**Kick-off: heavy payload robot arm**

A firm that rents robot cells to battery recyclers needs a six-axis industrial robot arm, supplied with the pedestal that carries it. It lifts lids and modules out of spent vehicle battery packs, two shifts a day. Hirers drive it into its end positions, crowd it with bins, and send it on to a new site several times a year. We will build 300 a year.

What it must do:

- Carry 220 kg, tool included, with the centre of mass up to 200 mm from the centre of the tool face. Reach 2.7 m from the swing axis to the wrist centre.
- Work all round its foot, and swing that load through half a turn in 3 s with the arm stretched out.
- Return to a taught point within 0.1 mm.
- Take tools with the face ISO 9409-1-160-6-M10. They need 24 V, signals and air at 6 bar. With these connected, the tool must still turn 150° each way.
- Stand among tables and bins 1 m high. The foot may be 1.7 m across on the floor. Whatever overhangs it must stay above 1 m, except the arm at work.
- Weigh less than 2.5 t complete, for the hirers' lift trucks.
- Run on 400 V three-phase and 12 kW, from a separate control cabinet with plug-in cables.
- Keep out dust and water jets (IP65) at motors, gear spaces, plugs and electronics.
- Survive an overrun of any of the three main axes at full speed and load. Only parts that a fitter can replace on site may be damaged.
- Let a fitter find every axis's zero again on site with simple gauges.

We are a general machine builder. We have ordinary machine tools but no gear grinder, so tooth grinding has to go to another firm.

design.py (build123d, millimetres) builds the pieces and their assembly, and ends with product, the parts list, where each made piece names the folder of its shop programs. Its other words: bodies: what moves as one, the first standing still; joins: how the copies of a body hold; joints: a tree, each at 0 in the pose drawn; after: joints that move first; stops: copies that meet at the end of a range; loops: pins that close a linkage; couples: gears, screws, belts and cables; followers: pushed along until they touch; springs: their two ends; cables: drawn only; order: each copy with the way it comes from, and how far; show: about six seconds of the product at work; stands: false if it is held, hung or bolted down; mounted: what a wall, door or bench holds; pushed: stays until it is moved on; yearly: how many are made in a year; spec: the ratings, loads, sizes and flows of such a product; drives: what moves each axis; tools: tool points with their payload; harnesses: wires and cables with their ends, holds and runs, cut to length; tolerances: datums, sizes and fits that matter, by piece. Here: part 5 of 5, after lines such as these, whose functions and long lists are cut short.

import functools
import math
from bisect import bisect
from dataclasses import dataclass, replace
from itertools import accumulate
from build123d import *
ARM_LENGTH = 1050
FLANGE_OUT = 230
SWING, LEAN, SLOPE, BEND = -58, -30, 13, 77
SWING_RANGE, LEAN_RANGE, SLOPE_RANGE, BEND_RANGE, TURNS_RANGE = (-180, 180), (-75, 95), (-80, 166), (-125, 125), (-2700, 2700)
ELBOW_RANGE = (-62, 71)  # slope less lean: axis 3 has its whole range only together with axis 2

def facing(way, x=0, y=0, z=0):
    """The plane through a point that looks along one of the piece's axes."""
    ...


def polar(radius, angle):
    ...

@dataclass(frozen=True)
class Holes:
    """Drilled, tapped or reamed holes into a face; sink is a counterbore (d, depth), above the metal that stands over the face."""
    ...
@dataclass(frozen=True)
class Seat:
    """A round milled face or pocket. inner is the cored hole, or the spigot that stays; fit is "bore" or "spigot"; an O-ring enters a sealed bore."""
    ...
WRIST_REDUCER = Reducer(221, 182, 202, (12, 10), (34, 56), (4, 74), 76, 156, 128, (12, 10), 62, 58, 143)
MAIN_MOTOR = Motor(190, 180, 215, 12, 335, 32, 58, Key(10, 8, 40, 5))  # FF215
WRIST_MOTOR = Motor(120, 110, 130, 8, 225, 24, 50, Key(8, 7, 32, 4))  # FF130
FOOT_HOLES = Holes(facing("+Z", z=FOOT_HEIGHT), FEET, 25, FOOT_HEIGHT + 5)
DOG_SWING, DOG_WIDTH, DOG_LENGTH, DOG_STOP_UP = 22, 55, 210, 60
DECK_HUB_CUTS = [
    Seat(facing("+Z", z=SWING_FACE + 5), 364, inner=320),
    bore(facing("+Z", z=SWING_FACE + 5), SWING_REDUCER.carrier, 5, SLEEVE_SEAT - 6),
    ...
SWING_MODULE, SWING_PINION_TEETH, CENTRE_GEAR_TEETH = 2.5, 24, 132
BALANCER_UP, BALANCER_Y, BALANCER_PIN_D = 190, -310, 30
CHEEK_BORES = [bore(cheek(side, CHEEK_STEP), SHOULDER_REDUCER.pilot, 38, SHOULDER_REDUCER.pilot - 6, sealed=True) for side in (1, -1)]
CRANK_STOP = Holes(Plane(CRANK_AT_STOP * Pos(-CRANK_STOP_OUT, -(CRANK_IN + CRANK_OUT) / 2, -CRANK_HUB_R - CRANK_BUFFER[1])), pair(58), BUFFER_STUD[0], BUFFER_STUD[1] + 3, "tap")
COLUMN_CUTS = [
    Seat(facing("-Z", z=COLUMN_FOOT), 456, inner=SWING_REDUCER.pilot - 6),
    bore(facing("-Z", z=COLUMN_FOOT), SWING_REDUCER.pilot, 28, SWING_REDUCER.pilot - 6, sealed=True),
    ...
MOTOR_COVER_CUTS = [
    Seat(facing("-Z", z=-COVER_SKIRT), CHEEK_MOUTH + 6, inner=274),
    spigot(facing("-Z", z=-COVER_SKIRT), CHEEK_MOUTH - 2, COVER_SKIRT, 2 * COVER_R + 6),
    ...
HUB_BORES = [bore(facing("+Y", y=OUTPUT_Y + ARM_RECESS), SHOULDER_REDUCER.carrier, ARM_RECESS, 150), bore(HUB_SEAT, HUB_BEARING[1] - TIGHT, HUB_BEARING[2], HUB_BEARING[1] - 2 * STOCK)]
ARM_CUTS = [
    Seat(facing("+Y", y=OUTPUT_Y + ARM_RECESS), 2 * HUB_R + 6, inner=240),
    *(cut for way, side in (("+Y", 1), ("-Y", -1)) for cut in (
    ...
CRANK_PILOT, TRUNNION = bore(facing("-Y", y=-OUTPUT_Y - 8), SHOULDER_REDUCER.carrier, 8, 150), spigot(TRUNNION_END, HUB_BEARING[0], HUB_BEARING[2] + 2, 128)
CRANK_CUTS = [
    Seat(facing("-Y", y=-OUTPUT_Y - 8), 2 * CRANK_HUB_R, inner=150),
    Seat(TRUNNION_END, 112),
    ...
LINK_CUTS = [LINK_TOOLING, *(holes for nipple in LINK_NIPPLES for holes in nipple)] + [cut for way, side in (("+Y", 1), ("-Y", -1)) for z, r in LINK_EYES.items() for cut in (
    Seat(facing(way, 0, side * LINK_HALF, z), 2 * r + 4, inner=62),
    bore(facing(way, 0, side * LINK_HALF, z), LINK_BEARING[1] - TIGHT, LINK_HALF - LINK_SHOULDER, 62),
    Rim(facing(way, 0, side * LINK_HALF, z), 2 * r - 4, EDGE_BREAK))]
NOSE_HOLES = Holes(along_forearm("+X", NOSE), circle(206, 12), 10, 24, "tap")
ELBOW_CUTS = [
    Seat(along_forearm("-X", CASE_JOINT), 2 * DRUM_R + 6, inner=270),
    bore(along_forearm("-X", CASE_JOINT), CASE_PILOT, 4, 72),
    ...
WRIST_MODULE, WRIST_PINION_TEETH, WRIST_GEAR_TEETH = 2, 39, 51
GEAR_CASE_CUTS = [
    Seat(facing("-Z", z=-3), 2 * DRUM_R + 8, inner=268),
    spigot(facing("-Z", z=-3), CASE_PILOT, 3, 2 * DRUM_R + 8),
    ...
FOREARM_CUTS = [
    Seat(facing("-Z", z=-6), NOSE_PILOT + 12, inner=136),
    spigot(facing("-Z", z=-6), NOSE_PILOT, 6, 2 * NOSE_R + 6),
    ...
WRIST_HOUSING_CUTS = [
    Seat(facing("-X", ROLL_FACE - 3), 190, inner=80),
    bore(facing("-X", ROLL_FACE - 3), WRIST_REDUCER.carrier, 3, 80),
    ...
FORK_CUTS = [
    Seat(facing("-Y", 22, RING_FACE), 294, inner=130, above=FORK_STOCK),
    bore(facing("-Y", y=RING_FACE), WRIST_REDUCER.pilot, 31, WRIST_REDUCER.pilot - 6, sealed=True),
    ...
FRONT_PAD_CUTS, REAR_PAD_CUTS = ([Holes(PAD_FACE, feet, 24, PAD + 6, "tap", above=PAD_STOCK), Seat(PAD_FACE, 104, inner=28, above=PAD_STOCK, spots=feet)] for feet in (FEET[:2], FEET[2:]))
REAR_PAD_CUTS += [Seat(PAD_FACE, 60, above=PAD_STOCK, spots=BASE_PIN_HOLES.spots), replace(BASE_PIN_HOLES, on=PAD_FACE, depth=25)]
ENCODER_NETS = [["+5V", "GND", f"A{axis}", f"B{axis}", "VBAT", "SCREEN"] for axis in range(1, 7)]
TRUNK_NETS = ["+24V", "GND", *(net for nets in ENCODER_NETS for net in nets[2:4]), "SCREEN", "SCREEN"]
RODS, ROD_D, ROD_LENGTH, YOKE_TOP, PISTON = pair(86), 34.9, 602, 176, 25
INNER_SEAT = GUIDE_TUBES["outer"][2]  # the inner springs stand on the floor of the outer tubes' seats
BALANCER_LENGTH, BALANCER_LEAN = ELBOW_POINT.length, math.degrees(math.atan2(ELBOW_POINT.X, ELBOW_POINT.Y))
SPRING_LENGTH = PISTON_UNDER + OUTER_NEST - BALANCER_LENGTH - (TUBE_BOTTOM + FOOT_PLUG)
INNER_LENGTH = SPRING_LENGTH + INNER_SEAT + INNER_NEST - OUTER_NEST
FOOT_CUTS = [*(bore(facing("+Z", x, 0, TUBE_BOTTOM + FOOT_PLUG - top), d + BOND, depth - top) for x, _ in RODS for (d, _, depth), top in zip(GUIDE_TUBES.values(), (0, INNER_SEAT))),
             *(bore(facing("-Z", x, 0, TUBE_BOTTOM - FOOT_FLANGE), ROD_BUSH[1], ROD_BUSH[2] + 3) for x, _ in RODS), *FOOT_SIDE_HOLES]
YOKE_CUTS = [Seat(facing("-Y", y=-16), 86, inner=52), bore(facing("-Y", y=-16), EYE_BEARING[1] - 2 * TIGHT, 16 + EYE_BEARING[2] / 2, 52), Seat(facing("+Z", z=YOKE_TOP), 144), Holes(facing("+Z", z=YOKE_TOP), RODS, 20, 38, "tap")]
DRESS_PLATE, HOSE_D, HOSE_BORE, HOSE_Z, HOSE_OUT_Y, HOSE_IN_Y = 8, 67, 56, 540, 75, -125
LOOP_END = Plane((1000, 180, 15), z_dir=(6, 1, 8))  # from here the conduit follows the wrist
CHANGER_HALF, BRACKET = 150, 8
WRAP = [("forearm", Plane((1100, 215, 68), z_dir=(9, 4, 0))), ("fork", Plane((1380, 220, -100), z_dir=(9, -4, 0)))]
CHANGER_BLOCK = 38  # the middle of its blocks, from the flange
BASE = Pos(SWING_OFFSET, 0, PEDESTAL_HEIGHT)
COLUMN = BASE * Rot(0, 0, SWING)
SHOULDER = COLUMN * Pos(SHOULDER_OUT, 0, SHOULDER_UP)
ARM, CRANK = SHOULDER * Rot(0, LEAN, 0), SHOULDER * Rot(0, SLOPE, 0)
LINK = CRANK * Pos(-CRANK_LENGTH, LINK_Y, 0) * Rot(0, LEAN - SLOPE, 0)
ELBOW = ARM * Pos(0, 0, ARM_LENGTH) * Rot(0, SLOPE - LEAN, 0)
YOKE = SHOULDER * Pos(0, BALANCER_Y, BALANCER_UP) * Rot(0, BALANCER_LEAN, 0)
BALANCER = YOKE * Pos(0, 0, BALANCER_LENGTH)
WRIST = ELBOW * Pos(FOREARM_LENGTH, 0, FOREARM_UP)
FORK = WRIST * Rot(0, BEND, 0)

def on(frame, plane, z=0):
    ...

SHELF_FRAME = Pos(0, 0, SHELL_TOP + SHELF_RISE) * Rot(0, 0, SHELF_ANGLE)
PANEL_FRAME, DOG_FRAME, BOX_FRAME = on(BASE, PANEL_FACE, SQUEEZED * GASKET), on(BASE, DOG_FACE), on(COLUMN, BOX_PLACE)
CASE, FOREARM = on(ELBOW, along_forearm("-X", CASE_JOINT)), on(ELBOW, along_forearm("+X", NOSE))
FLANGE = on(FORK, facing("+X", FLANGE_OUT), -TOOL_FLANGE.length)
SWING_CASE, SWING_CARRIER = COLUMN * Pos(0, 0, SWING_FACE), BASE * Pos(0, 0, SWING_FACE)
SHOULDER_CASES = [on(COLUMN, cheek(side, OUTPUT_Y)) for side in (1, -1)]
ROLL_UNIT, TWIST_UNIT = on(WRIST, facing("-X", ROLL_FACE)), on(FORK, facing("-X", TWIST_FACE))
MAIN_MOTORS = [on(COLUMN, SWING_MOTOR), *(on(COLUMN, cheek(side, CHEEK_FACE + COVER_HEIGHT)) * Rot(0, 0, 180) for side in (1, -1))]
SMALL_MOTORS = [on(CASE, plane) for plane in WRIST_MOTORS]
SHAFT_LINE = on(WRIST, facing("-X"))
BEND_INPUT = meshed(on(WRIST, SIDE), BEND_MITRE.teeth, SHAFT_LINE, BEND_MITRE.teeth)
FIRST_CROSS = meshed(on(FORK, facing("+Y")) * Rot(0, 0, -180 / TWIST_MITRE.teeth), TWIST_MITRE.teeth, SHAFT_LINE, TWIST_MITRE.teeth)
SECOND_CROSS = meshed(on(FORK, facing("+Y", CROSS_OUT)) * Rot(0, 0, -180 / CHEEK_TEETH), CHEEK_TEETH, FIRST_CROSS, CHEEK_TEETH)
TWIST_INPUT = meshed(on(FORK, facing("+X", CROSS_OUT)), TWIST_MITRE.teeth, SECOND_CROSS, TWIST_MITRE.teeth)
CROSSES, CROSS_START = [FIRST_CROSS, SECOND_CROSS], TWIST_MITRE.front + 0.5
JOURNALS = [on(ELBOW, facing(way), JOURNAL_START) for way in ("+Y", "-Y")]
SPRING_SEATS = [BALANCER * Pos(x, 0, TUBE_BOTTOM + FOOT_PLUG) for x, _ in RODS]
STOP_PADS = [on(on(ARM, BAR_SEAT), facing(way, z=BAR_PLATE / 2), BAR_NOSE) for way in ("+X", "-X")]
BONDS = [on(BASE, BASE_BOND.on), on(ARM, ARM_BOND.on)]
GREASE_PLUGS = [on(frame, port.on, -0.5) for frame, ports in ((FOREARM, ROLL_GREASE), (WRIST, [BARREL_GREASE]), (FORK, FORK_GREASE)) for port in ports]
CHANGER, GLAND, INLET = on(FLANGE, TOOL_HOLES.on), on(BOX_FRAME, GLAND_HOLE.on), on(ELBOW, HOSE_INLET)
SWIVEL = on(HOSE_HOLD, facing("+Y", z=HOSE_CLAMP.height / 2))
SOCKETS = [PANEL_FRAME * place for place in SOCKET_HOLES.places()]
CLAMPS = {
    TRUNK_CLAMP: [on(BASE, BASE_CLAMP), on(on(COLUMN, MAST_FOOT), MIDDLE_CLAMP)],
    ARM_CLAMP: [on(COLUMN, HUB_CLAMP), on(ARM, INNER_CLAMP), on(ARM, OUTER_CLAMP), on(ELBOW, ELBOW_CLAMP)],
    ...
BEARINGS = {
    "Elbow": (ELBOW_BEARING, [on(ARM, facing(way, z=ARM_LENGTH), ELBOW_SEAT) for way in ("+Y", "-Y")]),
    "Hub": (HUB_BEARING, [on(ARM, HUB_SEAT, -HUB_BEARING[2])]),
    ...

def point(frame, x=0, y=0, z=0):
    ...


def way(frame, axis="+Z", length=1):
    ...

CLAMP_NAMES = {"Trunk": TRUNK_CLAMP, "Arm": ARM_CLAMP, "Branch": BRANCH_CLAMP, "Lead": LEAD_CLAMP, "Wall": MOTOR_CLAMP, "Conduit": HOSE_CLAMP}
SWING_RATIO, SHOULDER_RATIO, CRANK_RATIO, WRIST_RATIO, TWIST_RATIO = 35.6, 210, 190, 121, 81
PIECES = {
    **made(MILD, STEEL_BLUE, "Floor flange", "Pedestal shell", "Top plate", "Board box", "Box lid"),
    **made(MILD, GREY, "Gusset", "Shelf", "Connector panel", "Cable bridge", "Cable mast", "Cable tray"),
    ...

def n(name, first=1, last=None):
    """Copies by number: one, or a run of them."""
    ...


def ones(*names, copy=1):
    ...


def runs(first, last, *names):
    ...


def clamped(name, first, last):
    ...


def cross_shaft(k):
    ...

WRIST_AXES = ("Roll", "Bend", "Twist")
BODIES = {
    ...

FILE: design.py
    **{f"{axis.lower()} rotor": ones(f"{axis} pinion") + ones("Wrist motor rotor", "Pinion washer", "Pinion screw", copy=k) for k, axis in enumerate(WRIST_AXES, 1)},
    "roll shaft": ones("Roll tube", "Roll gear", "Gear circlip", "Roll reducer input", "Roll tube O ring", "Roll gear bearing inner", "Bend gear bearing outer", "Bend tube seal") + runs(1, 2, "Long tube key", "Bend steady bearing"),
    "bend shaft": ones("Bend tube", "Bend gear", "Pinion shaft", "Bend mitre gear", "Needle bearing", "Cartridge bearing inner", "Tail bearing inner", "Bend gear bearing inner", "Twist gear bearing outer", "Twist shaft seal") + n("Long tube key", 3)
                  + runs(1, 2, "Tube key", "Twist steady bearing"),
    "twist shaft": ones("Twist shaft", "Twist gear", "Circlip", "Twist mitre gear", "Shaft key", "Long shaft key") + runs(1, 2, "Twist gear bearing inner", "Thrust bearing", "Thrust shim"),
    "wrist": ones("Wrist housing", "Roll reducer carrier", "Bend reducer carrier", "Pinion cartridge", "Cartridge shim", "Gauge cap", "Cheek bearing outer", "Cheek seal", "Cartridge bearing outer", "Tail bearing outer") + n("Wrist carrier screw", 1, 24) + n("Cartridge screw", 1, 4)
             + runs(1, 2, "Gauge cap screw", "Wrist output O ring") + n("Oil plug", 9) + n("Grease plug", 3),
    "bend input": ones("Bend reducer input") + n("Bend mitre gear", 2),
    "fork": ones("Wrist fork", "Bend reducer case", "Twist reducer case", "Twist O ring", "Wrist cover", "Wrist cover O ring", "Cheek gasket", "Cheek cover", "Cheek bearing inner") + n("Wrist O ring", 2) + runs(1, 2, "Quill", "Quill shim")
            + runs(1, 12, "Bend case screw", "Twist case screw") + runs(1, 8, "Quill screw", "Cheek cover screw") + runs(1, 4, "Wrist cover screw", "Copper washer", "Quill bearing outer") + n("Grease plug", 4, 7),
    "first cross shaft": cross_shaft(1),
    "second cross shaft": cross_shaft(2),
    "twist input": ones("Twist reducer input") + n("Twist mitre gear", 4),
    "flange": ones("Tool flange", "Twist reducer carrier", "Sealing cap", "Tool changer", "Hose bracket", "Conduit swivel") + n("Dowel", 2) + n("Flange screw", 1, 12) + n("Changer screw", 1, 6)
              + n("Bracket screw", 1, 2) + clamped("Conduit", 1, 1),
}


def hinge(name, carrier, moves, frame, axis="+Z", limits=None, pose=0, **more):
    return {"name": name, "type": "hinge", "on": carrier, "moves": moves, "at": point(frame), "axis": way(frame, axis), **({"range": [v - pose for v in limits]} if limits else {}), **more}


def shaft(name, carrier, frame, axis="+Z"):
    return hinge(name, carrier, name, frame, axis)


def geared(follows, drive, ratio, between, **more):
    return {"follows": follows, "drive": drive, "ratio": ratio, "between": between, **more}

def reduced(follows, drive, ratio, name, output="carrier"):
    return geared(follows, drive, ratio, ones(f"{name} reducer input", f"{name} reducer {output}"), unit=True)


BALANCER_ENDS = [(Vector(polar(ARM_LENGTH, 90 - lean)) - Vector(0, BALANCER_UP)).length - BALANCER_LENGTH for lean in (0, LEAN_RANGE[1])]
JOINTS = [
    hinge("axis 1", "base", "column", SWING_CASE, "+Z", SWING_RANGE, SWING),
    hinge("axis 2", "column", "lower arm", SHOULDER, "+Y", LEAN_RANGE, LEAN),
    hinge("axis 3", "column", "crank", SHOULDER, "+Y", SLOPE_RANGE, SLOPE),  # at any one lean, the elbow's range allows only a part of this
    hinge("elbow", "lower arm", "forearm", ELBOW, "+Y", ELBOW_RANGE, SLOPE - LEAN),
    hinge("axis 4", "forearm", "wrist", WRIST, "+X", TURNS_RANGE),
    hinge("axis 5", "wrist", "fork", WRIST, "+Y", BEND_RANGE, BEND),
    hinge("axis 6", "fork", "flange", FLANGE, "+Z", TURNS_RANGE),
    hinge("link pin", "crank", "link", LINK, "+Y"),
    hinge("balancer eye", "forearm", "balancer", BALANCER, "+Y"),
    {"name": "balancer stroke", "type": "slide", "on": "balancer", "moves": "yoke", "at": point(SPRING_SEATS[0]), "axis": way(YOKE, "-Z"), "range": BALANCER_ENDS},
    hinge("dog", "base", "dog", DOG_FRAME, "+Z", (-DOG_SWING, DOG_SWING), holds_by=ones("Dog wave spring", "Swing dog")),
    shaft("swing input", "column", SWING_CASE),
    shaft("swing rotor", "column", MAIN_MOTORS[0]),
    shaft("shoulder rotor", "column", MAIN_MOTORS[1]),
    shaft("crank rotor", "column", MAIN_MOTORS[2], "-Z"),
    *(shaft(f"{axis.lower()} shaft", "forearm", CASE, "-Z") for axis in WRIST_AXES),
    *(shaft(f"{axis.lower()} rotor", "forearm", frame, "-Z") for axis, frame in zip(WRIST_AXES, SMALL_MOTORS)),
    shaft("bend input", "wrist", BEND_INPUT, "-Z"),
    shaft("first cross shaft", "fork", FIRST_CROSS),
    shaft("second cross shaft", "fork", SECOND_CROSS),
    shaft("twist input", "fork", TWIST_INPUT),
]
COUPLES = [
    reduced("swing input", "axis 1", SWING_RATIO, "Swing", "case"),
    geared("swing rotor", "swing input", -CENTRE_GEAR_TEETH / SWING_PINION_TEETH, ones("Swing pinion", "Centre gear")),
    reduced("shoulder rotor", "axis 2", SHOULDER_RATIO, "Shoulder"),
    reduced("crank rotor", "axis 3", CRANK_RATIO, "Crank"),
    reduced("roll shaft", "axis 4", WRIST_RATIO, "Roll"),
    reduced("bend input", "axis 5", -WRIST_RATIO, "Bend", "case"),
    geared("bend shaft", "bend input", -1, n("Bend mitre gear", 1, 2)),
    reduced("twist input", "axis 6", TWIST_RATIO, "Twist"),
    geared("second cross shaft", "twist input", -1, n("Twist mitre gear", 3, 4)),
    geared("first cross shaft", "second cross shaft", -1, n("Cheek gear", 1, 2)),
    geared("twist shaft", "first cross shaft", 1, n("Twist mitre gear", 1, 2)),
    *(geared(f"{axis.lower()} rotor", f"{axis.lower()} shaft", -WRIST_GEAR_TEETH / WRIST_PINION_TEETH, ones(f"{axis} pinion", f"{axis} gear")) for axis in WRIST_AXES),
]


# ------------------------------------------------------------------ order of assembly
def put(frame, axis, travel, *lots):
    """One step for each lot of copies, all from the same side; a bare name is its first copy."""
    return [{"put": [lot if lot[0] == "@" else f"{lot}-1"] if isinstance(lot, str) else lot, "from": way(frame, axis), "travel": travel} for lot in lots]


def led(frame, copies, *moves):
    return [{"put": copies, "path": [way(frame, move) for move in moves]}]


def from_outside(name, frame, holes, lift):
    """Screws under an overhang come in from the side."""
    return [step for k, spot in enumerate(holes.spots, 1) for step in led(on(frame, holes.on), n(name, k), (0, 0, lift), spot)]


def group(name, first, *steps):
    return [{"group": name, "steps": [{"put": first}, *(step for lot in steps for step in lot)]}]


def reducer(name):
    return ones(*(f"{name} reducer {part}" for part in ("case", "carrier", "input")))


def motor(name, k):
    return ones(*(f"{name} motor {part}" for part in ("stator", "rotor", "brake", "encoder")), copy=k)


def bearing(name, k=1, parts=("outer", "inner")):
    return ones(*(f"{name} bearing {part}" for part in parts), copy=k)


def taper(name, k):
    return put(BEARINGS[name][1][k - 1], "+Z", 40, bearing(name, k, ("cup", "cone")))


def fit_motor(name, k, frame, *on_shaft):
    return [*group(f"{name} motor {k}", motor(name, k), put(frame, "-Z", 90, n(f"{name} pilot O ring", k), *on_shaft)), *put(frame, "+Z", 130, f"@{name} motor {k}"), *put(frame, "+Z", 360, n(f"{name} motor screw", 4 * k - 3, 4 * k))]


def to_clamp(name, k, copies):
    """The clamps between the cheeks are reached from the column's open back."""
    frame = CLAMPS[CLAMP_NAMES[name]][k - 1]
    if (name, k) in (("Trunk", 2), ("Arm", 1), ("Branch", 1)):
        return [{"put": copies, "path": [way(frame, length=68), way(COLUMN, length=60), way(COLUMN, (-900, -200, 0))]}]
    return put(frame, "+Z", 110, copies)


def fit_clamp(name, k):
    return to_clamp(name, k, n(f"{name} clamp", k))


def close_clamp(name, k):
    return to_clamp(name, k, n(f"{name} clamp screw", 2 * k - 1, 2 * k))


def fit_shoulder(name, k, link):
    frame = SHOULDER_CASES[k - 1]
    return [*group(f"{name} reducer", reducer(name), put(frame, "-Z", 60, n("Shoulder O ring", k), n("Shoulder output O ring", k))), *put(frame, "+Z", 160, f"@{name} reducer", n("Shoulder case screw", 16 * k - 15, 16 * k)), *link,
            *put(frame, "+Z", 170, n("Shoulder carrier screw", 12 * k - 11, 12 * k), n("Cover O ring", k), n("Motor cover", k), n("Cover screw", 12 * k - 11, 12 * k), n("Oil plug", 2 * k + 1, 2 * k + 2))]


def fit_quill(k):
    """Both gears are pressed on at the bench, each with the shaft's other end on the anvil, so that no force passes the balls."""
    cross = CROSSES[k - 1]
    return [*group(f"quill {k}", n("Quill", k), put(cross, "-Z", 30, bearing("Quill", 2 * k - 1)), put(cross, "+Z", 130, n("Cross shaft", k), bearing("Quill", 2 * k)), put(cross, "+X", 50, n("Shaft key", 2 * k, 2 * k + 1)),
                   put(cross, "+Z", 40, n("Cheek gear", k)), put(cross, "-Z", 30, n("Twist mitre gear", k + 1))), *put(cross, "+Z", 160, n("Quill shim", k), f"@quill {k}", n("Quill screw", 4 * k - 3, 4 * k))]


FLOOR = Location()
HARNESS_CLAMPS = [(name, k) for name in ("Trunk", "Arm", "Branch", "Lead", "Wall") for k in range(1, len(CLAMPS[CLAMP_NAMES[name]]) + 1)]
ORDER = [
    {"put": ones("Floor flange")},
    *put(FLOOR, "+Z", 100, "Pedestal shell", "Top plate", ones("Front pad", "Rear pad")),
    *put(SHELF_FRAME, "+X", 250, n("Gusset", 1, 2), "Shelf"),
    *group("column", reducer("Swing"), put(FLOOR, "+Z", 120, "Swing O ring", "Centre gear", n("Centre gear screw", 1, 8), "Column", "Sleeve seal", n("Oil plug", 1, 2)), put(FLOOR, "-Z", 100, n("Swing case screw", 1, 16), "Swing output O ring")),
    *group("base", ones("Base"), put(FLOOR, "+Z", 220, "Deck", n("Deck screw", 1, 30), "Cable sleeve", "@column"), put(FLOOR, "+Z", 240, "Sleeve liner"), put(FLOOR, "-Z", 70, n("Swing carrier screw", 1, 12), n("Oil plug", 11))),
    *put(FLOOR, "+Z", 100, n("Base pin", 1, 2), "@base"),
    *from_outside("Base washer", BASE, FOOT_HOLES, 15),
    *from_outside("Base bolt", BASE, FOOT_HOLES, 90),
    *put(FLOOR, "+Z", 80, n("Buffer", 1, 2)),
    *put(COLUMN, "-X", 80, n("Rear buffer", 1, 2)),
    *put(on(COLUMN, CRANK_STOP.on), "+Z", 80, n("Crank buffer", 1, 2)),
    *put(DOG_FRAME, "+Z", 110, "Dog shim", "Swing dog", "Dog wave spring", n("Buffer sleeve", 1, 2), n("Stop pin", 1, 3)),
    *led(COLUMN, ones("Cable bridge"), (0, 0, 20), (-200, 0, 0), (0, 0, 800)),
    *put(FLOOR, "+Z", 60, n("Bridge screw", 1, 4), "Cable mast", n("Mast screw", 1, 2), "Cable tray", n("Tray screw", 1, 3)),
    *fit_motor("Main", 1, MAIN_MOTORS[0], "Swing pinion", "End washer", "End screw"),
    *group("board box", ones("Board box"), put(BOX_FRAME, "-X", 20, n("Standoff", 1, 6), n("Lid nut", 1, 4), "Cable gland"), put(BOX_FRAME, "+X", 130, "Gland nut", "Encoder board", n("Board screw", 1, 6))),
    *put(FLOOR, "+Z", 40, "@board box"),
    *led(BOX_FRAME, n("Box screw", 1, 4), (0, 0, 45), (130, 0, 0)),

    *group("crank", ones("Crank"), put(CRANK, "+Y", 110, "Link pin", n("Link pin screw", 1, 8))),
    *group("lower arm", ones("Lower arm"), put(ARM, "+Y", 190, "Elbow inner seal", "Elbow spacer"), put(ARM, "-Y", 60, n("Elbow inner seal", 2)), taper("Elbow", 1), taper("Elbow", 2),
           put(ARM, "+Y", 30, "Elbow outer seal"), put(ARM, "+X", 20, n("Grease nipple", 1, 2)),
           put(ARM, "-Y", 110, n("Elbow outer seal", 2), bearing("Hub"), "@crank")),
    *fit_shoulder("Crank", 2, led(COLUMN, ["@lower arm"], (0, 9, 0), (0, 0, 520))),
    *fit_shoulder("Shoulder", 1, []),
    *group("elbow housing", ones("Elbow housing"), put(ELBOW, "+Y", 120, "Lever pin", n("Lever pin screw", 1, 8))),
    *put(ELBOW, "+Z", 260, "@elbow housing"),
    *(step for k, frame in enumerate(JOURNALS, 1) for step in put(frame, "+Z", 80, n("Journal shim", k), n("Elbow journal", k), n("Journal screw", 8 * k - 7, 8 * k))),
    *put(ELBOW, "-Y", 320, "Long journal", "Balancer pin"),
    *put(ELBOW, "+Y", 100, "Elbow cap", "Axle screw"),
    *group("stop bar", ones("Stop bar"), *(put(place, "+Z", 15, n("Stop pad", k)) for k, place in enumerate(STOP_PADS, 1))),
    *put(ARM, "+Y", 90, "@stop bar", n("Stop bar washer", 1, 2), n("Stop bar screw", 1, 2)),
    *group("link", ones("Link"), taper("Link", 1), taper("Link", 3), put(LINK, "-Y", 50, n("Link spacer", 1, 2)), taper("Link", 2), taper("Link", 4), put(LINK, "-X", 20, n("Grease nipple", 3, 4))),
    *put(LINK, "-Y", 60, n("Link seal disc", 1) + n("Link seal disc", 3)),
    *led(LINK, ["@link"], (0, -60, 0), (-400, 0, 300)),
    *put(LINK, "-Y", 40, n("Link seal disc", 2) + n("Link seal disc", 4), n("End plate", 1, 2), n("End plate screw", 1, 6)),
    *group("balancer head", ones("Balancer head"), put(YOKE, "-Y", 70, bearing("Eye", 2))),
    *group("balancer foot", ones("Balancer foot"), put(YOKE, "-Z", 30, n("Rod bush", 1, 2)), put(YOKE, "+Z", 340, n("Inner guide tube", 1, 2), n("Outer guide tube", 1, 2))),
    # The balancer is closed under a press; a block between yoke and foot holds its length while it goes on or off.
    *group("balancer", ones("Yoke"), put(YOKE, "-Y", 40, bearing("Eye")),
           put(YOKE, "+Z", 700, n("Pull rod", 1, 2), "@balancer foot", n("Inner spring", 1, 2), n("Outer spring", 1, 2), "Piston", n("Piston screw", 1, 2), "Piston shoe", n("Shoe screw", 1, 2), "Balancer tube", "@balancer head"),
           put(YOKE, "+X", 40, n("Balancer screw", 1, 2) + n("Balancer screw", 5, 6)), put(YOKE, "-X", 40, n("Balancer screw", 3, 4) + n("Balancer screw", 7, 8))),
    *put(YOKE, "-Y", 80, "@balancer", n("End washer", 2, 3), n("End screw", 2, 3), "Tube plug"),
    *fit_motor("Main", 2, MAIN_MOTORS[1]),
    *fit_motor("Main", 3, MAIN_MOTORS[2]),

    *put(ELBOW, "+X", 60, "Dowel", "Forearm O ring", "Forearm", "Seal plate", "Roll seal"),
    *from_outside("Forearm washer", ELBOW, NOSE_HOLES, 90),
    *from_outside("Forearm screw", ELBOW, NOSE_HOLES, 130),
    *group("twist shaft", ones("Twist shaft"), put(WRIST, "+X", 220, "Circlip", n("Thrust shim", 2), n("Thrust bearing", 2))),
    *group("cartridge", ones("Pinion shaft"), put(WRIST, "+X", 220, bearing("Tail"), "Pinion cartridge", bearing("Cartridge"), "Needle bearing"), put(SHAFT_LINE, "+X", 40, n("Tube key", 2)),
           put(WRIST, "+X", 40, "Bend mitre gear"), put(WRIST, "-X", 260, "@twist shaft"), put(WRIST, "+X", 30, "Thrust bearing", "Thrust shim"),
           led(SHAFT_LINE, n("Shaft key"), (6, 0, 0), (0, 0, -30)), put(WRIST, "+X", 30, "Twist mitre gear")),
    *group("bend reducer", reducer("Bend"), put(WRIST, "+Y", 70, n("Wrist O ring", 2), n("Wrist output O ring", 2), n("Bend mitre gear", 2))),
    *group("twist reducer", reducer("Twist"), put(FORK, "-X", 50, "Twist O ring", n("Twist mitre gear", 4)), put(FORK, "+X", 20, "Sealing cap")),
    *fit_quill(1)[:1], *fit_quill(2)[:1],
    *group("wrist", ones("Wrist housing"), put(WRIST, "+Y", 40, bearing("Cheek"), "Cheek seal"), put(FORK, "+X", 260, "Wrist fork"), fit_quill(1)[1:], put(WRIST, "-X", 260, "Cartridge shim", "@cartridge", n("Cartridge screw", 1, 4)),
           put(WRIST, "-Y", 120, "@bend reducer", n("Wrist carrier screw", 13, 24), n("Bend case screw", 1, 12), "Wrist cover O ring", "Wrist cover", n("Copper washer", 1, 4), n("Wrist cover screw", 1, 4)),
           fit_quill(2)[1:], put(WRIST, "+Y", 30, "Cheek gasket", "Cheek cover", n("Cheek cover screw", 1, 8)),
           put(FORK, "+X", 90, "@twist reducer", n("Twist case screw", 1, 12), "Tool flange", n("Flange screw", 1, 12), n("Dowel", 2)),
           put(WRIST, "-X", 1500, "Wrist output O ring", reducer("Roll"), "Roll tube O ring", n("Wrist carrier screw", 1, 12), "Wrist O ring"), put(WRIST, "-Z", 30, n("Oil plug", 9))),
    *put(WRIST, "+X", 1500, "@wrist"),
    *from_outside("Roll case screw", ROLL_UNIT, WRIST_REDUCER.case_holes(facing("-Z"), 0), 42),
    *put(WRIST, "+Z", 50, "Gauge cap", n("Gauge cap screw", 1, 2)),
    *(step for k, port in enumerate(GREASE_PLUGS, 1) for step in put(port, "+Z", 15, n("Grease plug", k))),
    # Each steady bearing slides down the relieved bore from its own end, and a mandrel with a stop collar presses it the last 20.
    *group("bend tube", ones("Bend tube"), put(WRIST, "+X", 400, "Twist steady bearing"), put(WRIST, "-X", 580, n("Twist steady bearing", 2)), put(SHAFT_LINE, "+X", 20, n("Long tube key", 3))),
    *group("roll gear", ones("Roll gear"), put(WRIST, "+X", 60, "Bearing retainer", bearing("Roll gear"), "Gear circlip")),
    *group("roll tube", ones("Roll tube"), put(WRIST, "+X", 400, "Bend steady bearing"), put(WRIST, "-X", 500, n("Bend steady bearing", 2)), put(SHAFT_LINE, "+X", 20, n("Long tube key", 1, 2)),
           put(WRIST, "-X", 70, "@roll gear")),
    # A pointed fitting sleeve over each thin tail centres it in the steadies. The two small seals go in last, in plain view.
    *put(WRIST, "-X", 1520, "Roll gear seal", "@bend tube", "@roll tube"),
    *put(WRIST, "-X", 110, n("Retainer screw", 1, 4), "Bend tube seal", "Twist shaft seal"),
    *led(SHAFT_LINE, ones("Tube key"), (4, 0, 0), (0, 0, 80)),
    *put(SHAFT_LINE, "+X", 20, "Long shaft key"),
    # These gears get their bearings at the bench, pressed by the inner ring; each outer ring then slides into the gear before it, with retaining compound.
    *group("bend gear", ones("Bend gear"), put(WRIST, "+X", 20, bearing("Bend gear"))),
    *group("twist gear", ones("Twist gear"), put(WRIST, "+X", 20, bearing("Twist gear")), put(WRIST, "-X", 20, bearing("Twist gear", 2))),
    *put(WRIST, "-X", 130, "@bend gear", "@twist gear", "Gear wave spring"),
    *put(WRIST, "-X", 130, "Gear case O ring", "Gear case", n("Gear case screw", 1, 9), n("Oil plug", 7, 8)),
    *put(CASE, "+Y", 30, n("Oil plug", 10)),
    *(step for k, axis in enumerate(WRIST_AXES, 1) for step in fit_motor("Wrist", k, SMALL_MOTORS[k - 1], f"{axis} pinion", n("Pinion washer", k), n("Pinion screw", k))),

    *group("dress pack", ones("Dress plate"), put(ELBOW, "+Z", 40, n("Hose guide", 1, 2), "Dress rail", n("Rail post", 1, 3)), put(ELBOW, "-Z", 40, n("Guide screw", 1, 4), n("Rail screw", 1, 3))),
    *put(ELBOW, "+Z", 40, "@dress pack", n("Dress screw", 1, 4)),
    *put(ELBOW, "+X", 700, "Spring guard", "Return spring", n("Hose guide", 3)),
    *led(ELBOW, n("Guide screw", 5, 6), (0, 0, -30), (0, 200, 0)),
    {"put": ones("Conduit"), "in_place": "threaded"},
    {"put": n("Protector", 1, 7), "along": "Conduit-1"},
    *put(INLET, "+Z", 40, "Conduit end"),
    *put(ELBOW, "+Z", 170, "Hood", n("Hood screw", 1, 2)),
    *put(FLANGE, "+Z", 70, "Tool changer", n("Changer screw", 1, 6)),
    *put(CHANGER, "+Y", 40, "Hose bracket", n("Bracket screw", 1, 2)),
    *group("conduit clamp", ones("Conduit clamp"), put(SWIVEL, "-Z", 80, "Conduit swivel")), *to_clamp("Conduit", 1, "@conduit clamp"), *close_clamp("Conduit", 1),

    # The harness is laid into the open clamps, with the base's window still open; then the clamps are closed, and the panel goes on last.
    *(step for fit in (fit_clamp, close_clamp) for clamp in HARNESS_CLAMPS for step in fit(*clamp)),
    *(step for k, bond in enumerate(BONDS, 1) for step in put(bond, "+Z", 30, n("Bonding lock washer", k), n("Bonding screw", k))),
    *group("panel", ones("Connector panel"), put(PANEL_FRAME, "+Z", 60, n("Panel socket", 1, 8) + ones("Air bulkhead"))),
    *put(PANEL_FRAME, "+Z", 60, "Earth lock washer", "Earth screw", "Panel gasket", n("Panel washer", 1, 8), "@panel", n("Panel screw", 1, 8)),
    *group("lid", ones("Box lid"), put(BOX_FRAME, "-X", 130, n("Lid foam", 1, 2))),
    *put(BOX_FRAME, "+X", 130, n("Lid gasket", 1, 2), "@lid", n("Lid screw", 1, 4)),
    *put(PANEL_FRAME, "+Z", 40, n("Cabinet plug", 1, 8)),
]


# ------------------------------------------------------------------ harness
MOTORS = [(f"{name} motor stator-{k}", unit, frame) for name, unit, frames in (("Main", MAIN_MOTOR, MAIN_MOTORS), ("Wrist", WRIST_MOTOR, SMALL_MOTORS)) for k, frame in enumerate(frames, 1)]
PLUG_EXITS = [(0, -1, -1), (0, -1, -1), (0, 1, -1), (0, -1, -1), (0, -1, -1), (0, 1, -1)]  # of the angled plugs, in each motor's frame
ENDS = {
    **{f"panel {k}": {"on": f"Cabinet plug-{k}", "drawn": f"Panel socket-{k}", "after": f"Cabinet plug-{k}", "by": "M23 17" if k == 7 else "M23 6", "at": point(frame, z=-22), "out": way(frame, "-Z"), "keyed": f"insert coding {k}"}
       for k, frame in enumerate(SOCKETS[:8], 1)},
    **{f"{use} {k}": {"on": stator, "by": plug, "at": point(frame, *mouth), "out": way(frame, "+X"), "exit": way(frame, PLUG_EXITS[k - 1], math.sqrt(0.5)), "keyed": f"insert coding {k}"}
       for k, (stator, unit, frame) in enumerate(MOTORS, 1) for use, plug, mouth in zip(("power", "encoder"), ("M23 6", "M17 6"), unit.sockets)},
    **{f"board {k}": {"board": "Encoder board-1", "ref": f"J{k + 1}", "keyed": "by stepped lengths and numbered sleeves"} for k in range(7)},
    "base earth": {"on": "Bonding screw-1", "by": "ring M6", "at": point(BONDS[0]), "out": way(BASE, "+Y"), "row": way(BONDS[0])},
    "arm earth": {"on": "Bonding screw-2", "by": "ring M6", "at": point(BONDS[1]), "out": way(ARM, "-Z"), "row": way(BONDS[1])},
    "air in": {"on": "Air bulkhead-1", "by": "fitting", "at": point(SOCKETS[8], z=-22), "out": way(SOCKETS[8], "-Z")},
    "air out": {"on": "Conduit end-1", "by": "fitting", "at": point(INLET, -17, 0, 34), "out": way(INLET)},
    "tool": {"on": "Conduit end-1", "by": "M17 6", "at": point(INLET, 17, 0, 34), "out": way(INLET)},
}
HOLDS = {
    place: {"by": f"{name} clamp-{k}", "at": point(frame, z=CLAMP_NAMES[name].height / 2), "along": way(frame, "+Y"), "after": f"{name} clamp screw-{2 * k}"}
    for name, places in (("Trunk", ("base", "middle")), ("Arm", ("hub", "inner", "outer", "elbow")), ("Branch", ("right", "left")), ("Lead", ("floor", "drum")), ("Wall", ("far wall", "near wall")))
    for k, (place, frame) in enumerate(zip(places, CLAMPS[CLAMP_NAMES[name]]), 1)
}
HOLDS["box"] = {"at": point(BOX_FRAME, 90, 0, 165), "along": way(BOX_FRAME)}
HOLDS["gland"] = {"by": "Cable gland-1", "at": point(GLAND, z=7), "along": way(GLAND)}
HOLDS["fan"] = {"at": point(BASE, -200, 0, 50), "along": way(BASE, "+X")}
HOLDS["inlet"] = {"at": point(ELBOW, -300, -118, 520), "along": way(ELBOW, "-X")}


def tied(*via):
    return {"via": list(via), "cover": "ties"}


def braided(*via):
    return {"via": list(via), "cover": "braid"}


MOTOR_LEADS = [("left", 335, 385), ("far wall", 435, 485), ("near wall", 435, 485), ("drum", 305, 365), ("drum", 410, 455), ("drum", 360, 430)]
RUNS = [
    *([f"panel {k}", length, "fan"] for k, length in enumerate((450,) * 3 + (420,) * 3 + (405,) * 2, 1)),
    ["air in", 420, "fan"],
    ["base earth", 310, "fan"],
    tied("fan", 295, point(BASE, -75, 0, 25), "base"),
    ["inner", 200, "arm earth"],
    braided("base", 1075, point(BASE, 0, 0, 330), point(BASE, 0, 0, 540), point(BASE, 0, 0, 780), point(COLUMN, 102, -27, 890), "middle"),
    tied("middle", 250, point(COLUMN, 200, 30, 572), "left"),
    tied("middle", 210, "right"),
    tied("middle", 350, point(COLUMN, 272, -13, 580), "hub"),
    tied("left", 470, point(COLUMN, 30, 230, 680), "far wall"),
    tied("right", 625, point(COLUMN, -75, -210, 610), point(COLUMN, 50, -315, 660), "near wall"),
    tied("right", 240, "floor"),
    tied("floor", 340, point(COLUMN, -290, -85, 620), "gland"),
    tied("gland", 140, "box"),
    *(tied("box", length, f"board {k}") for k, length in enumerate((118, 145, 175, 205, 145, 175, 205))),
    braided("hub", 770, point(SHOULDER, -30, 10, 0), "inner"),
    tied("inner", 410, "outer"),
    braided("outer", 645, point(ELBOW, -20, 230, 0), "elbow"),
    tied("elbow", 360, point(ELBOW, -150, 204, 350), "drum"),
    *([hold, length, f"{use} {k}"] for k, (hold, *lengths) in enumerate(MOTOR_LEADS, 1) for use, length in zip(("power", "encoder"), lengths)),
    braided("elbow", 605, point(ELBOW, -90, 150, 385), point(ELBOW, -130, 0, 415), point(ELBOW, -190, -100, 480), "inlet"),
    braided("inlet", 160, "tool"),
    ["inlet", 215, "air out"],
]


def cable(kind, start, end, nets, colours, amps, **size):
    return {"kind": f"{kind} screened PUR robot cable", **size, "from": start, "to": end, "cores": [[net, str(pin), str(pin), *rest] for pin, (net, *rest) in enumerate(zip(nets, colours, amps), 1)]}


# Every circuit lies in a sheathed, screened torsion cable. A motor's cable, rated 0.6/1 kV, holds its phases, earth and brake pair; at both ends the plug's gland seals on the sheath,
# and its shell clamps the screen all round. So does the tool cable's. The screens of the encoder cables and of their trunk end by their drain wires on the SCREEN pins.
# Axis 1 twists the cables by 167 degrees a metre; they lie loose in the braid, so that each twists over its whole free length.
MOTOR_COLOURS, SIGNAL_COLOURS = ("brown", "black", "green-yellow", "red 1 mm2", "white 1 mm2", "grey"), ("red", "blue", "green", "yellow", "pink", "grey")
DRAIN = "bare screen drain"
CABLES = [
    *(cable(f"4x{mm2}+2x1 1000 V servo", f"panel {k}", f"power {k}", [f"U{k}", f"V{k}", "PE", f"BRAKE{k}", "BRAKE_0V", f"W{k}"], MOTOR_COLOURS, (amps, amps, 0, 1, 1, amps), d=d)
      for k, (mm2, d, amps) in enumerate([(4, 13, 11), (4, 13, 16), (4, 13, 17)] + [(1, 9, 6)] * 3, 1)),
    cable("16x0.25 twisted-pair", "panel 7", "board 0", TRUNK_NETS, [*SIGNAL_COLOURS[:2], *(colour for own in SIGNAL_COLOURS for colour in (f"white-{own}", f"brown-{own}")), DRAIN, DRAIN], (0.2, 0.2, *[0.05] * 12, 0, 0)),
    *(cable("6x0.25 twisted-pair", f"board {k}", f"encoder {k}", nets, [*SIGNAL_COLOURS[:5], DRAIN], (0.07, 0.07, 0.05, 0.05, 0.001, 0)) for k, nets in enumerate(ENCODER_NETS, 1)),
    cable("6x0.5 twisted-pair", "panel 8", "tool", ["TOOL_24V", "TOOL_0V", "TOOL_IN1", "TOOL_IN2", "TOOL_OUT1", "TOOL_OUT2"], SIGNAL_COLOURS, (2, 2, 0.01, 0.01, 0.5, 0.5)),
    {"kind": "PU hose 10x7", "d": 10, "from": "air in", "to": "air out"},
]
WIRES = [["PE", "base earth.1", "arm earth.1", "2.5 mm2 green-yellow flex", 0]]


def drive(joint, name, k, rated, peak, speed, **more):
    return {"joint": joint, "by": motor(name, k)[:2], "rated": rated, "peak": peak, "speed": speed, "brake": True, **more}


def toleranced(cuts, position):
    """A housing is measured from its first bore and the face round it; those on the shoulder's axis come first."""
    bores = sorted((cut for cut in cuts if isinstance(cut, Seat) and cut.fit == "bore"), key=lambda cut: cut not in SHOULDER_LINE)
    skins = [point(cut.places()[0], cut.d / 2, 0, -cut.depth / 2) for cut in bores]
    held = lambda cut: ("H6", IN_LINE) if cut in SHOULDER_LINE else ("H7" if cut.d <= 100 or position == TURNED else "H8", WIDE if position == CLOSE and cut.d > 200 else position)
    features = [{"at": skin, **dict(zip(("size", "position"), held(cut))), "ra": 1.6} for cut, skin in zip(bores, skins)]
    features += [{"at": point(cut.on.location, cut.inner / 2, 0, -cut.depth / 2), "size": "h6", "position": IN_LINE, "ra": 0.8} for cut in cuts if cut is TRUNNION]
    features += [{"at": point(place, z=-10), "d": cut.d, "position": position} for cut in cuts if isinstance(cut, Holes) and cut.spots == RODS for place in cut.places()]
    return {"general": "ISO 2768-mK", "datums": [point(bores[0].on.location, bores[0].d / 2 + 3), skins[0]], "features": features}


WIDE, CLOSE, TURNED, IN_LINE = 0.15, 0.1, 0.05, 0.04  # zones of position: plain housings, bores that set gears or rods, bores made on the lathe, and seats ground in one holding
SHOULDER_LINE = [*CHEEK_BORES, *HUB_BORES, CRANK_PILOT]
PAD_FACES = {name: {"general": "ISO 2768-mK", "datums": [first], "features": [{"at": second, "place": 0.1}]}
             for name, cuts in (("Front pad", FRONT_PAD_CUTS), ("Rear pad", REAR_PAD_CUTS)) for first, second in [[point(place, 0, 30) for place in cuts[0].places()]]}
HOUSINGS = {
    WIDE: {"Deck": DECK_HUB_CUTS, "Column": COLUMN_CUTS, "Lower arm": ARM_CUTS, "Crank": CRANK_CUTS, "Link": LINK_CUTS},
    CLOSE: {"Elbow housing": ELBOW_CUTS, "Gear case": GEAR_CASE_CUTS, "Wrist housing": WRIST_HOUSING_CUTS, "Wrist fork": FORK_CUTS, "Balancer foot": FOOT_CUTS, "Yoke": YOKE_CUTS},
    TURNED: {"Motor cover": MOTOR_COVER_CUTS, "Forearm": FOREARM_CUTS},
}

product = {
    "name": "Heavy-payload six-axis industrial robot arm on its pedestal",
    "yearly": 300,
    "pieces": PIECES,
    "bodies": BODIES,

    "joins": [
        *([*ones(a, b), "weld"] for a, b in (("Pedestal shell", "Floor flange"), ("Top plate", "Pedestal shell"), ("Front pad", "Top plate"), ("Rear pad", "Top plate"))),
        *([gusset, other, "weld"] for gusset in n("Gusset", 1, 2) for other in ones("Pedestal shell", "Shelf")),
        *([copy, f"{seat}-1", "press"] for seat, copies in {
            "Rear pad": n("Base pin", 1, 2), "Base": n("Stop pin", 1, 3), "Column": ones("Sleeve seal", "Balancer pin"), "Board box": n("Standoff", 1, 6) + n("Lid nut", 1, 4),
            "Crank": n("Link pin"), "Link": n("Link bearing cup", 1, 4),
            "Lower arm": runs(1, 2, "Elbow bearing cup", "Elbow outer seal", "Elbow inner seal") + n("Hub bearing outer"),
            "Elbow housing": n("Elbow journal", 1, 2) + ones("Dowel", "Roll gear seal", "Lever pin"), "Roll tube": n("Bend steady bearing", 1, 2) + n("Bend tube seal"),
            "Seal plate": ones("Roll seal"), "Cable sleeve": ones("Sleeve liner"), "Balancer foot": n("Rod bush", 1, 2), "Balancer head": n("Eye bearing outer", 2),
            "Yoke": n("Eye bearing outer"), "Roll gear": ones("Roll gear bearing inner"), "Bend gear": ones("Bend gear bearing inner"),
            "Twist gear": n("Twist gear bearing inner", 1, 2), "Pinion shaft": ones("Cartridge bearing inner", "Tail bearing inner", "Needle bearing", "Bend mitre gear"),
            "Pinion cartridge": n("Cartridge bearing outer"), "Bend tube": n("Long tube key", 3) + n("Twist steady bearing", 1, 2) + n("Twist shaft seal"), "Twist shaft": n("Twist mitre gear"),
            "Bend reducer input": n("Bend mitre gear", 2), "Twist reducer input": n("Twist mitre gear", 4), "Twist reducer carrier": ones("Sealing cap"),
            "Wrist housing": ones("Cheek bearing outer", "Cheek seal"), "Quill": n("Cheek bearing inner"), "Tool flange": n("Dowel", 2)}.items() for copy in copies),
        *([ring, f"Quill-{k}", "press"] for k in (1, 2) for ring in n("Quill bearing outer", 2 * k - 1, 2 * k)),
        *([copy, f"Cross shaft-{k}", "press"] for k in (1, 2) for copy in cross_shaft(k)[1:] if "key" not in copy),
        *([*ones(f"{axis} gear", f"{axis} tube"), "glue"] for axis in ("Roll", "Bend")),  # retaining compound, which also seals the keyway
        *([copy, f"{seat}-1", "glue"] for seat, copies in {  # retaining compound; foam and pads are self-adhesive
            "Roll gear": ones("Bend gear bearing outer"), "Bend gear": ones("Twist gear bearing outer"),
            "Deck": ones("Cable sleeve"), "Forearm": ones("Seal plate"), "Balancer foot": runs(1, 2, "Outer guide tube", "Inner guide tube"), "Box lid": n("Lid foam", 1, 2), "Stop bar": n("Stop pad", 1, 2)}.items() for copy in copies),
        *([copy, "Conduit-1", "clamp"] for copy in n("Protector", 1, 7) + ones("Conduit end")),
        [*ones("Conduit clamp", "Conduit swivel"), "clamp"],
        [*ones("Tube plug", "Balancer tube"), "snap"],
    ],
    "joints": JOINTS,
    "loops": [
        {"between": ["link", "forearm"], "at": point(LINK, z=ARM_LENGTH), "axis": way(LINK, "+Y")},
        {"between": ["yoke", "column"], "at": point(YOKE), "axis": way(YOKE, "+Y")},
    ],
    "couples": COUPLES,
    "followers": [{"joint": "dog", "between": ones("Swing dog", "Column"), "pushed": True}],
    "stops": [{"joint": "dog", "at": side * DOG_SWING, "between": ["Swing dog-1", buffer]} for side, buffer in zip((1, -1), n("Buffer sleeve", 1, 2))],
    "springs": [{"copy": f"{name} spring-{k}", "from": ["balancer", point(seat, z=-sunk)], "to": ["yoke", point(seat, z=length - sunk)]}
                for name, sunk, length in (("Outer", 0, SPRING_LENGTH), ("Inner", INNER_SEAT, INNER_LENGTH)) for k, seat in enumerate(SPRING_SEATS, 1)],
    # The motors give their named torque without end up to 1500 rpm and their named power above it; top speed with full torque is for the seconds of a move.
    "drives": [  # the lesser of the reducer's rating and the motor's torque through the gearing, at 85% in a reducer and 98% in a gear pair
        drive("axis 1", "Main", 1, 3100, 7800, 100),
        drive("axis 2", "Main", 2, 4900, 12000, 90),  # holds 4300 N m at most: the link takes the forearm's moment to axis 3, and the balancer a quarter of the rest
        drive("axis 3", "Main", 3, 4900, 12000, 110),
        drive("axis 4", "Wrist", 1, 1230, 3000, 130),
        drive("axis 5", "Wrist", 2, 1230, 3000, 130, **{"with": "axis 4"}),
        drive("axis 6", "Wrist", 3, 712, 1900, 195, **{"with": "axis 5"}),  # and with axis 4
    ],
    "tools": [{"on": "Tool flange-1", "at": point(FORK, FLANGE_OUT), "payload_kg": 220}],
    # Supply rails, all from the control cabinet through the panel on the base:
    #   560 V DC link: six servo amplifiers, each by its own screened cable to one motor; at rated torque axes 1 to 3 take 11, 16 and 17 A (43 A peak), axes 4 to 6 take 6 A (14 A peak).
    #   The mains fuses are in the cabinet. Column and elbow are earthed through their motors, the base by its earth screw, the lower arm by a wire from the base.
    #   24 V brake rail, 6 A: one safe output for each brake, 1 A, on a pair in the motor's cable. The stop button opens the drives' contactors and this rail.
    #   24 V logic rail, 0.2 A: panel socket 7 to the encoder board (fuse 0.75 A), whose 5 V rail feeds six encoders at 70 mA; each answers its own drive, with the winding's temperature,
    #   on an RS-485 pair of its own that is terminated at both ends and only passes through the board. The screens are earthed at the board's screws and at the panel.
    #   24 V tool rail, 2 A, with two inputs and two outputs: panel socket 8 to the dress pack, which plugs in on the elbow and leads to the tool changer. Air at 6 bar goes beside it.
    "harnesses": [{"name": "Arm harness", "after": "Wall clamp-2", "ends": ENDS, "holds": HOLDS, "runs": RUNS, "cables": CABLES, "wires": WIRES}],
    # The conduit's last length, which follows the wrist, and the two jumpers to the changer. Loop and spring give 0.9 m:
    # while the dress pack is on, the controller keeps axes 4 and 6 within half a turn each way.
    "cables": [{"d": HOSE_D, "finish": PIECES["Conduit"]["finish"], "through": [*([link, point(on(ELBOW, plane)), way(on(ELBOW, plane))] for link, plane in (("forearm", LOOP_END), *WRAP)), ["flange", point(SWIVEL, z=-30), way(SWIVEL)]]},
               *({"d": d, "finish": "black rubber", "through": [["flange", point(SWIVEL, x, 0, 50), way(SWIVEL)], ["flange", point(CHANGER, -CHANGER_HALF, 0, CHANGER_BLOCK - x / 2), way(CHANGER, "+X")]]} for d, x in ((10, -17), (8, 17)))],
    "order": ORDER,
    "show": [
        {"move": dict(zip((f"axis {k}" for k in range(1, 7)), angles)), "seconds": seconds}
        for angles, seconds in (((35, 55, 22, 0, -22, 30), 1.2), ((35, 78, 38, 0, -38, 30), 0.7), ((35, 35, 2, 0, -2, 30), 0.8), ((-115, 40, -8, 35, -45, -60), 1.8), ((-115, 68, 25, 0, -25, -60), 0.9), ((0, 0, 0, 0, 0, 0), 1.5))
    ],
    "stands": False,
    "mounted": ["Floor flange-1"],  # on sixteen M24 anchors of the floor
    "tolerances": PAD_FACES | {name: toleranced(cuts, position) for position, housings in HOUSINGS.items() for name, cuts in housings.items()},
    # IP 65 is for motors, gear chambers, plugs and board box; base and lower arm are open round the harness
    "spec": {"grams": 1220000 + 900000 + 35000, "volts": 400, "watts": 12000, "ip": 65, "mates": [["Tool flange-1", "PCD 160"]]},
}
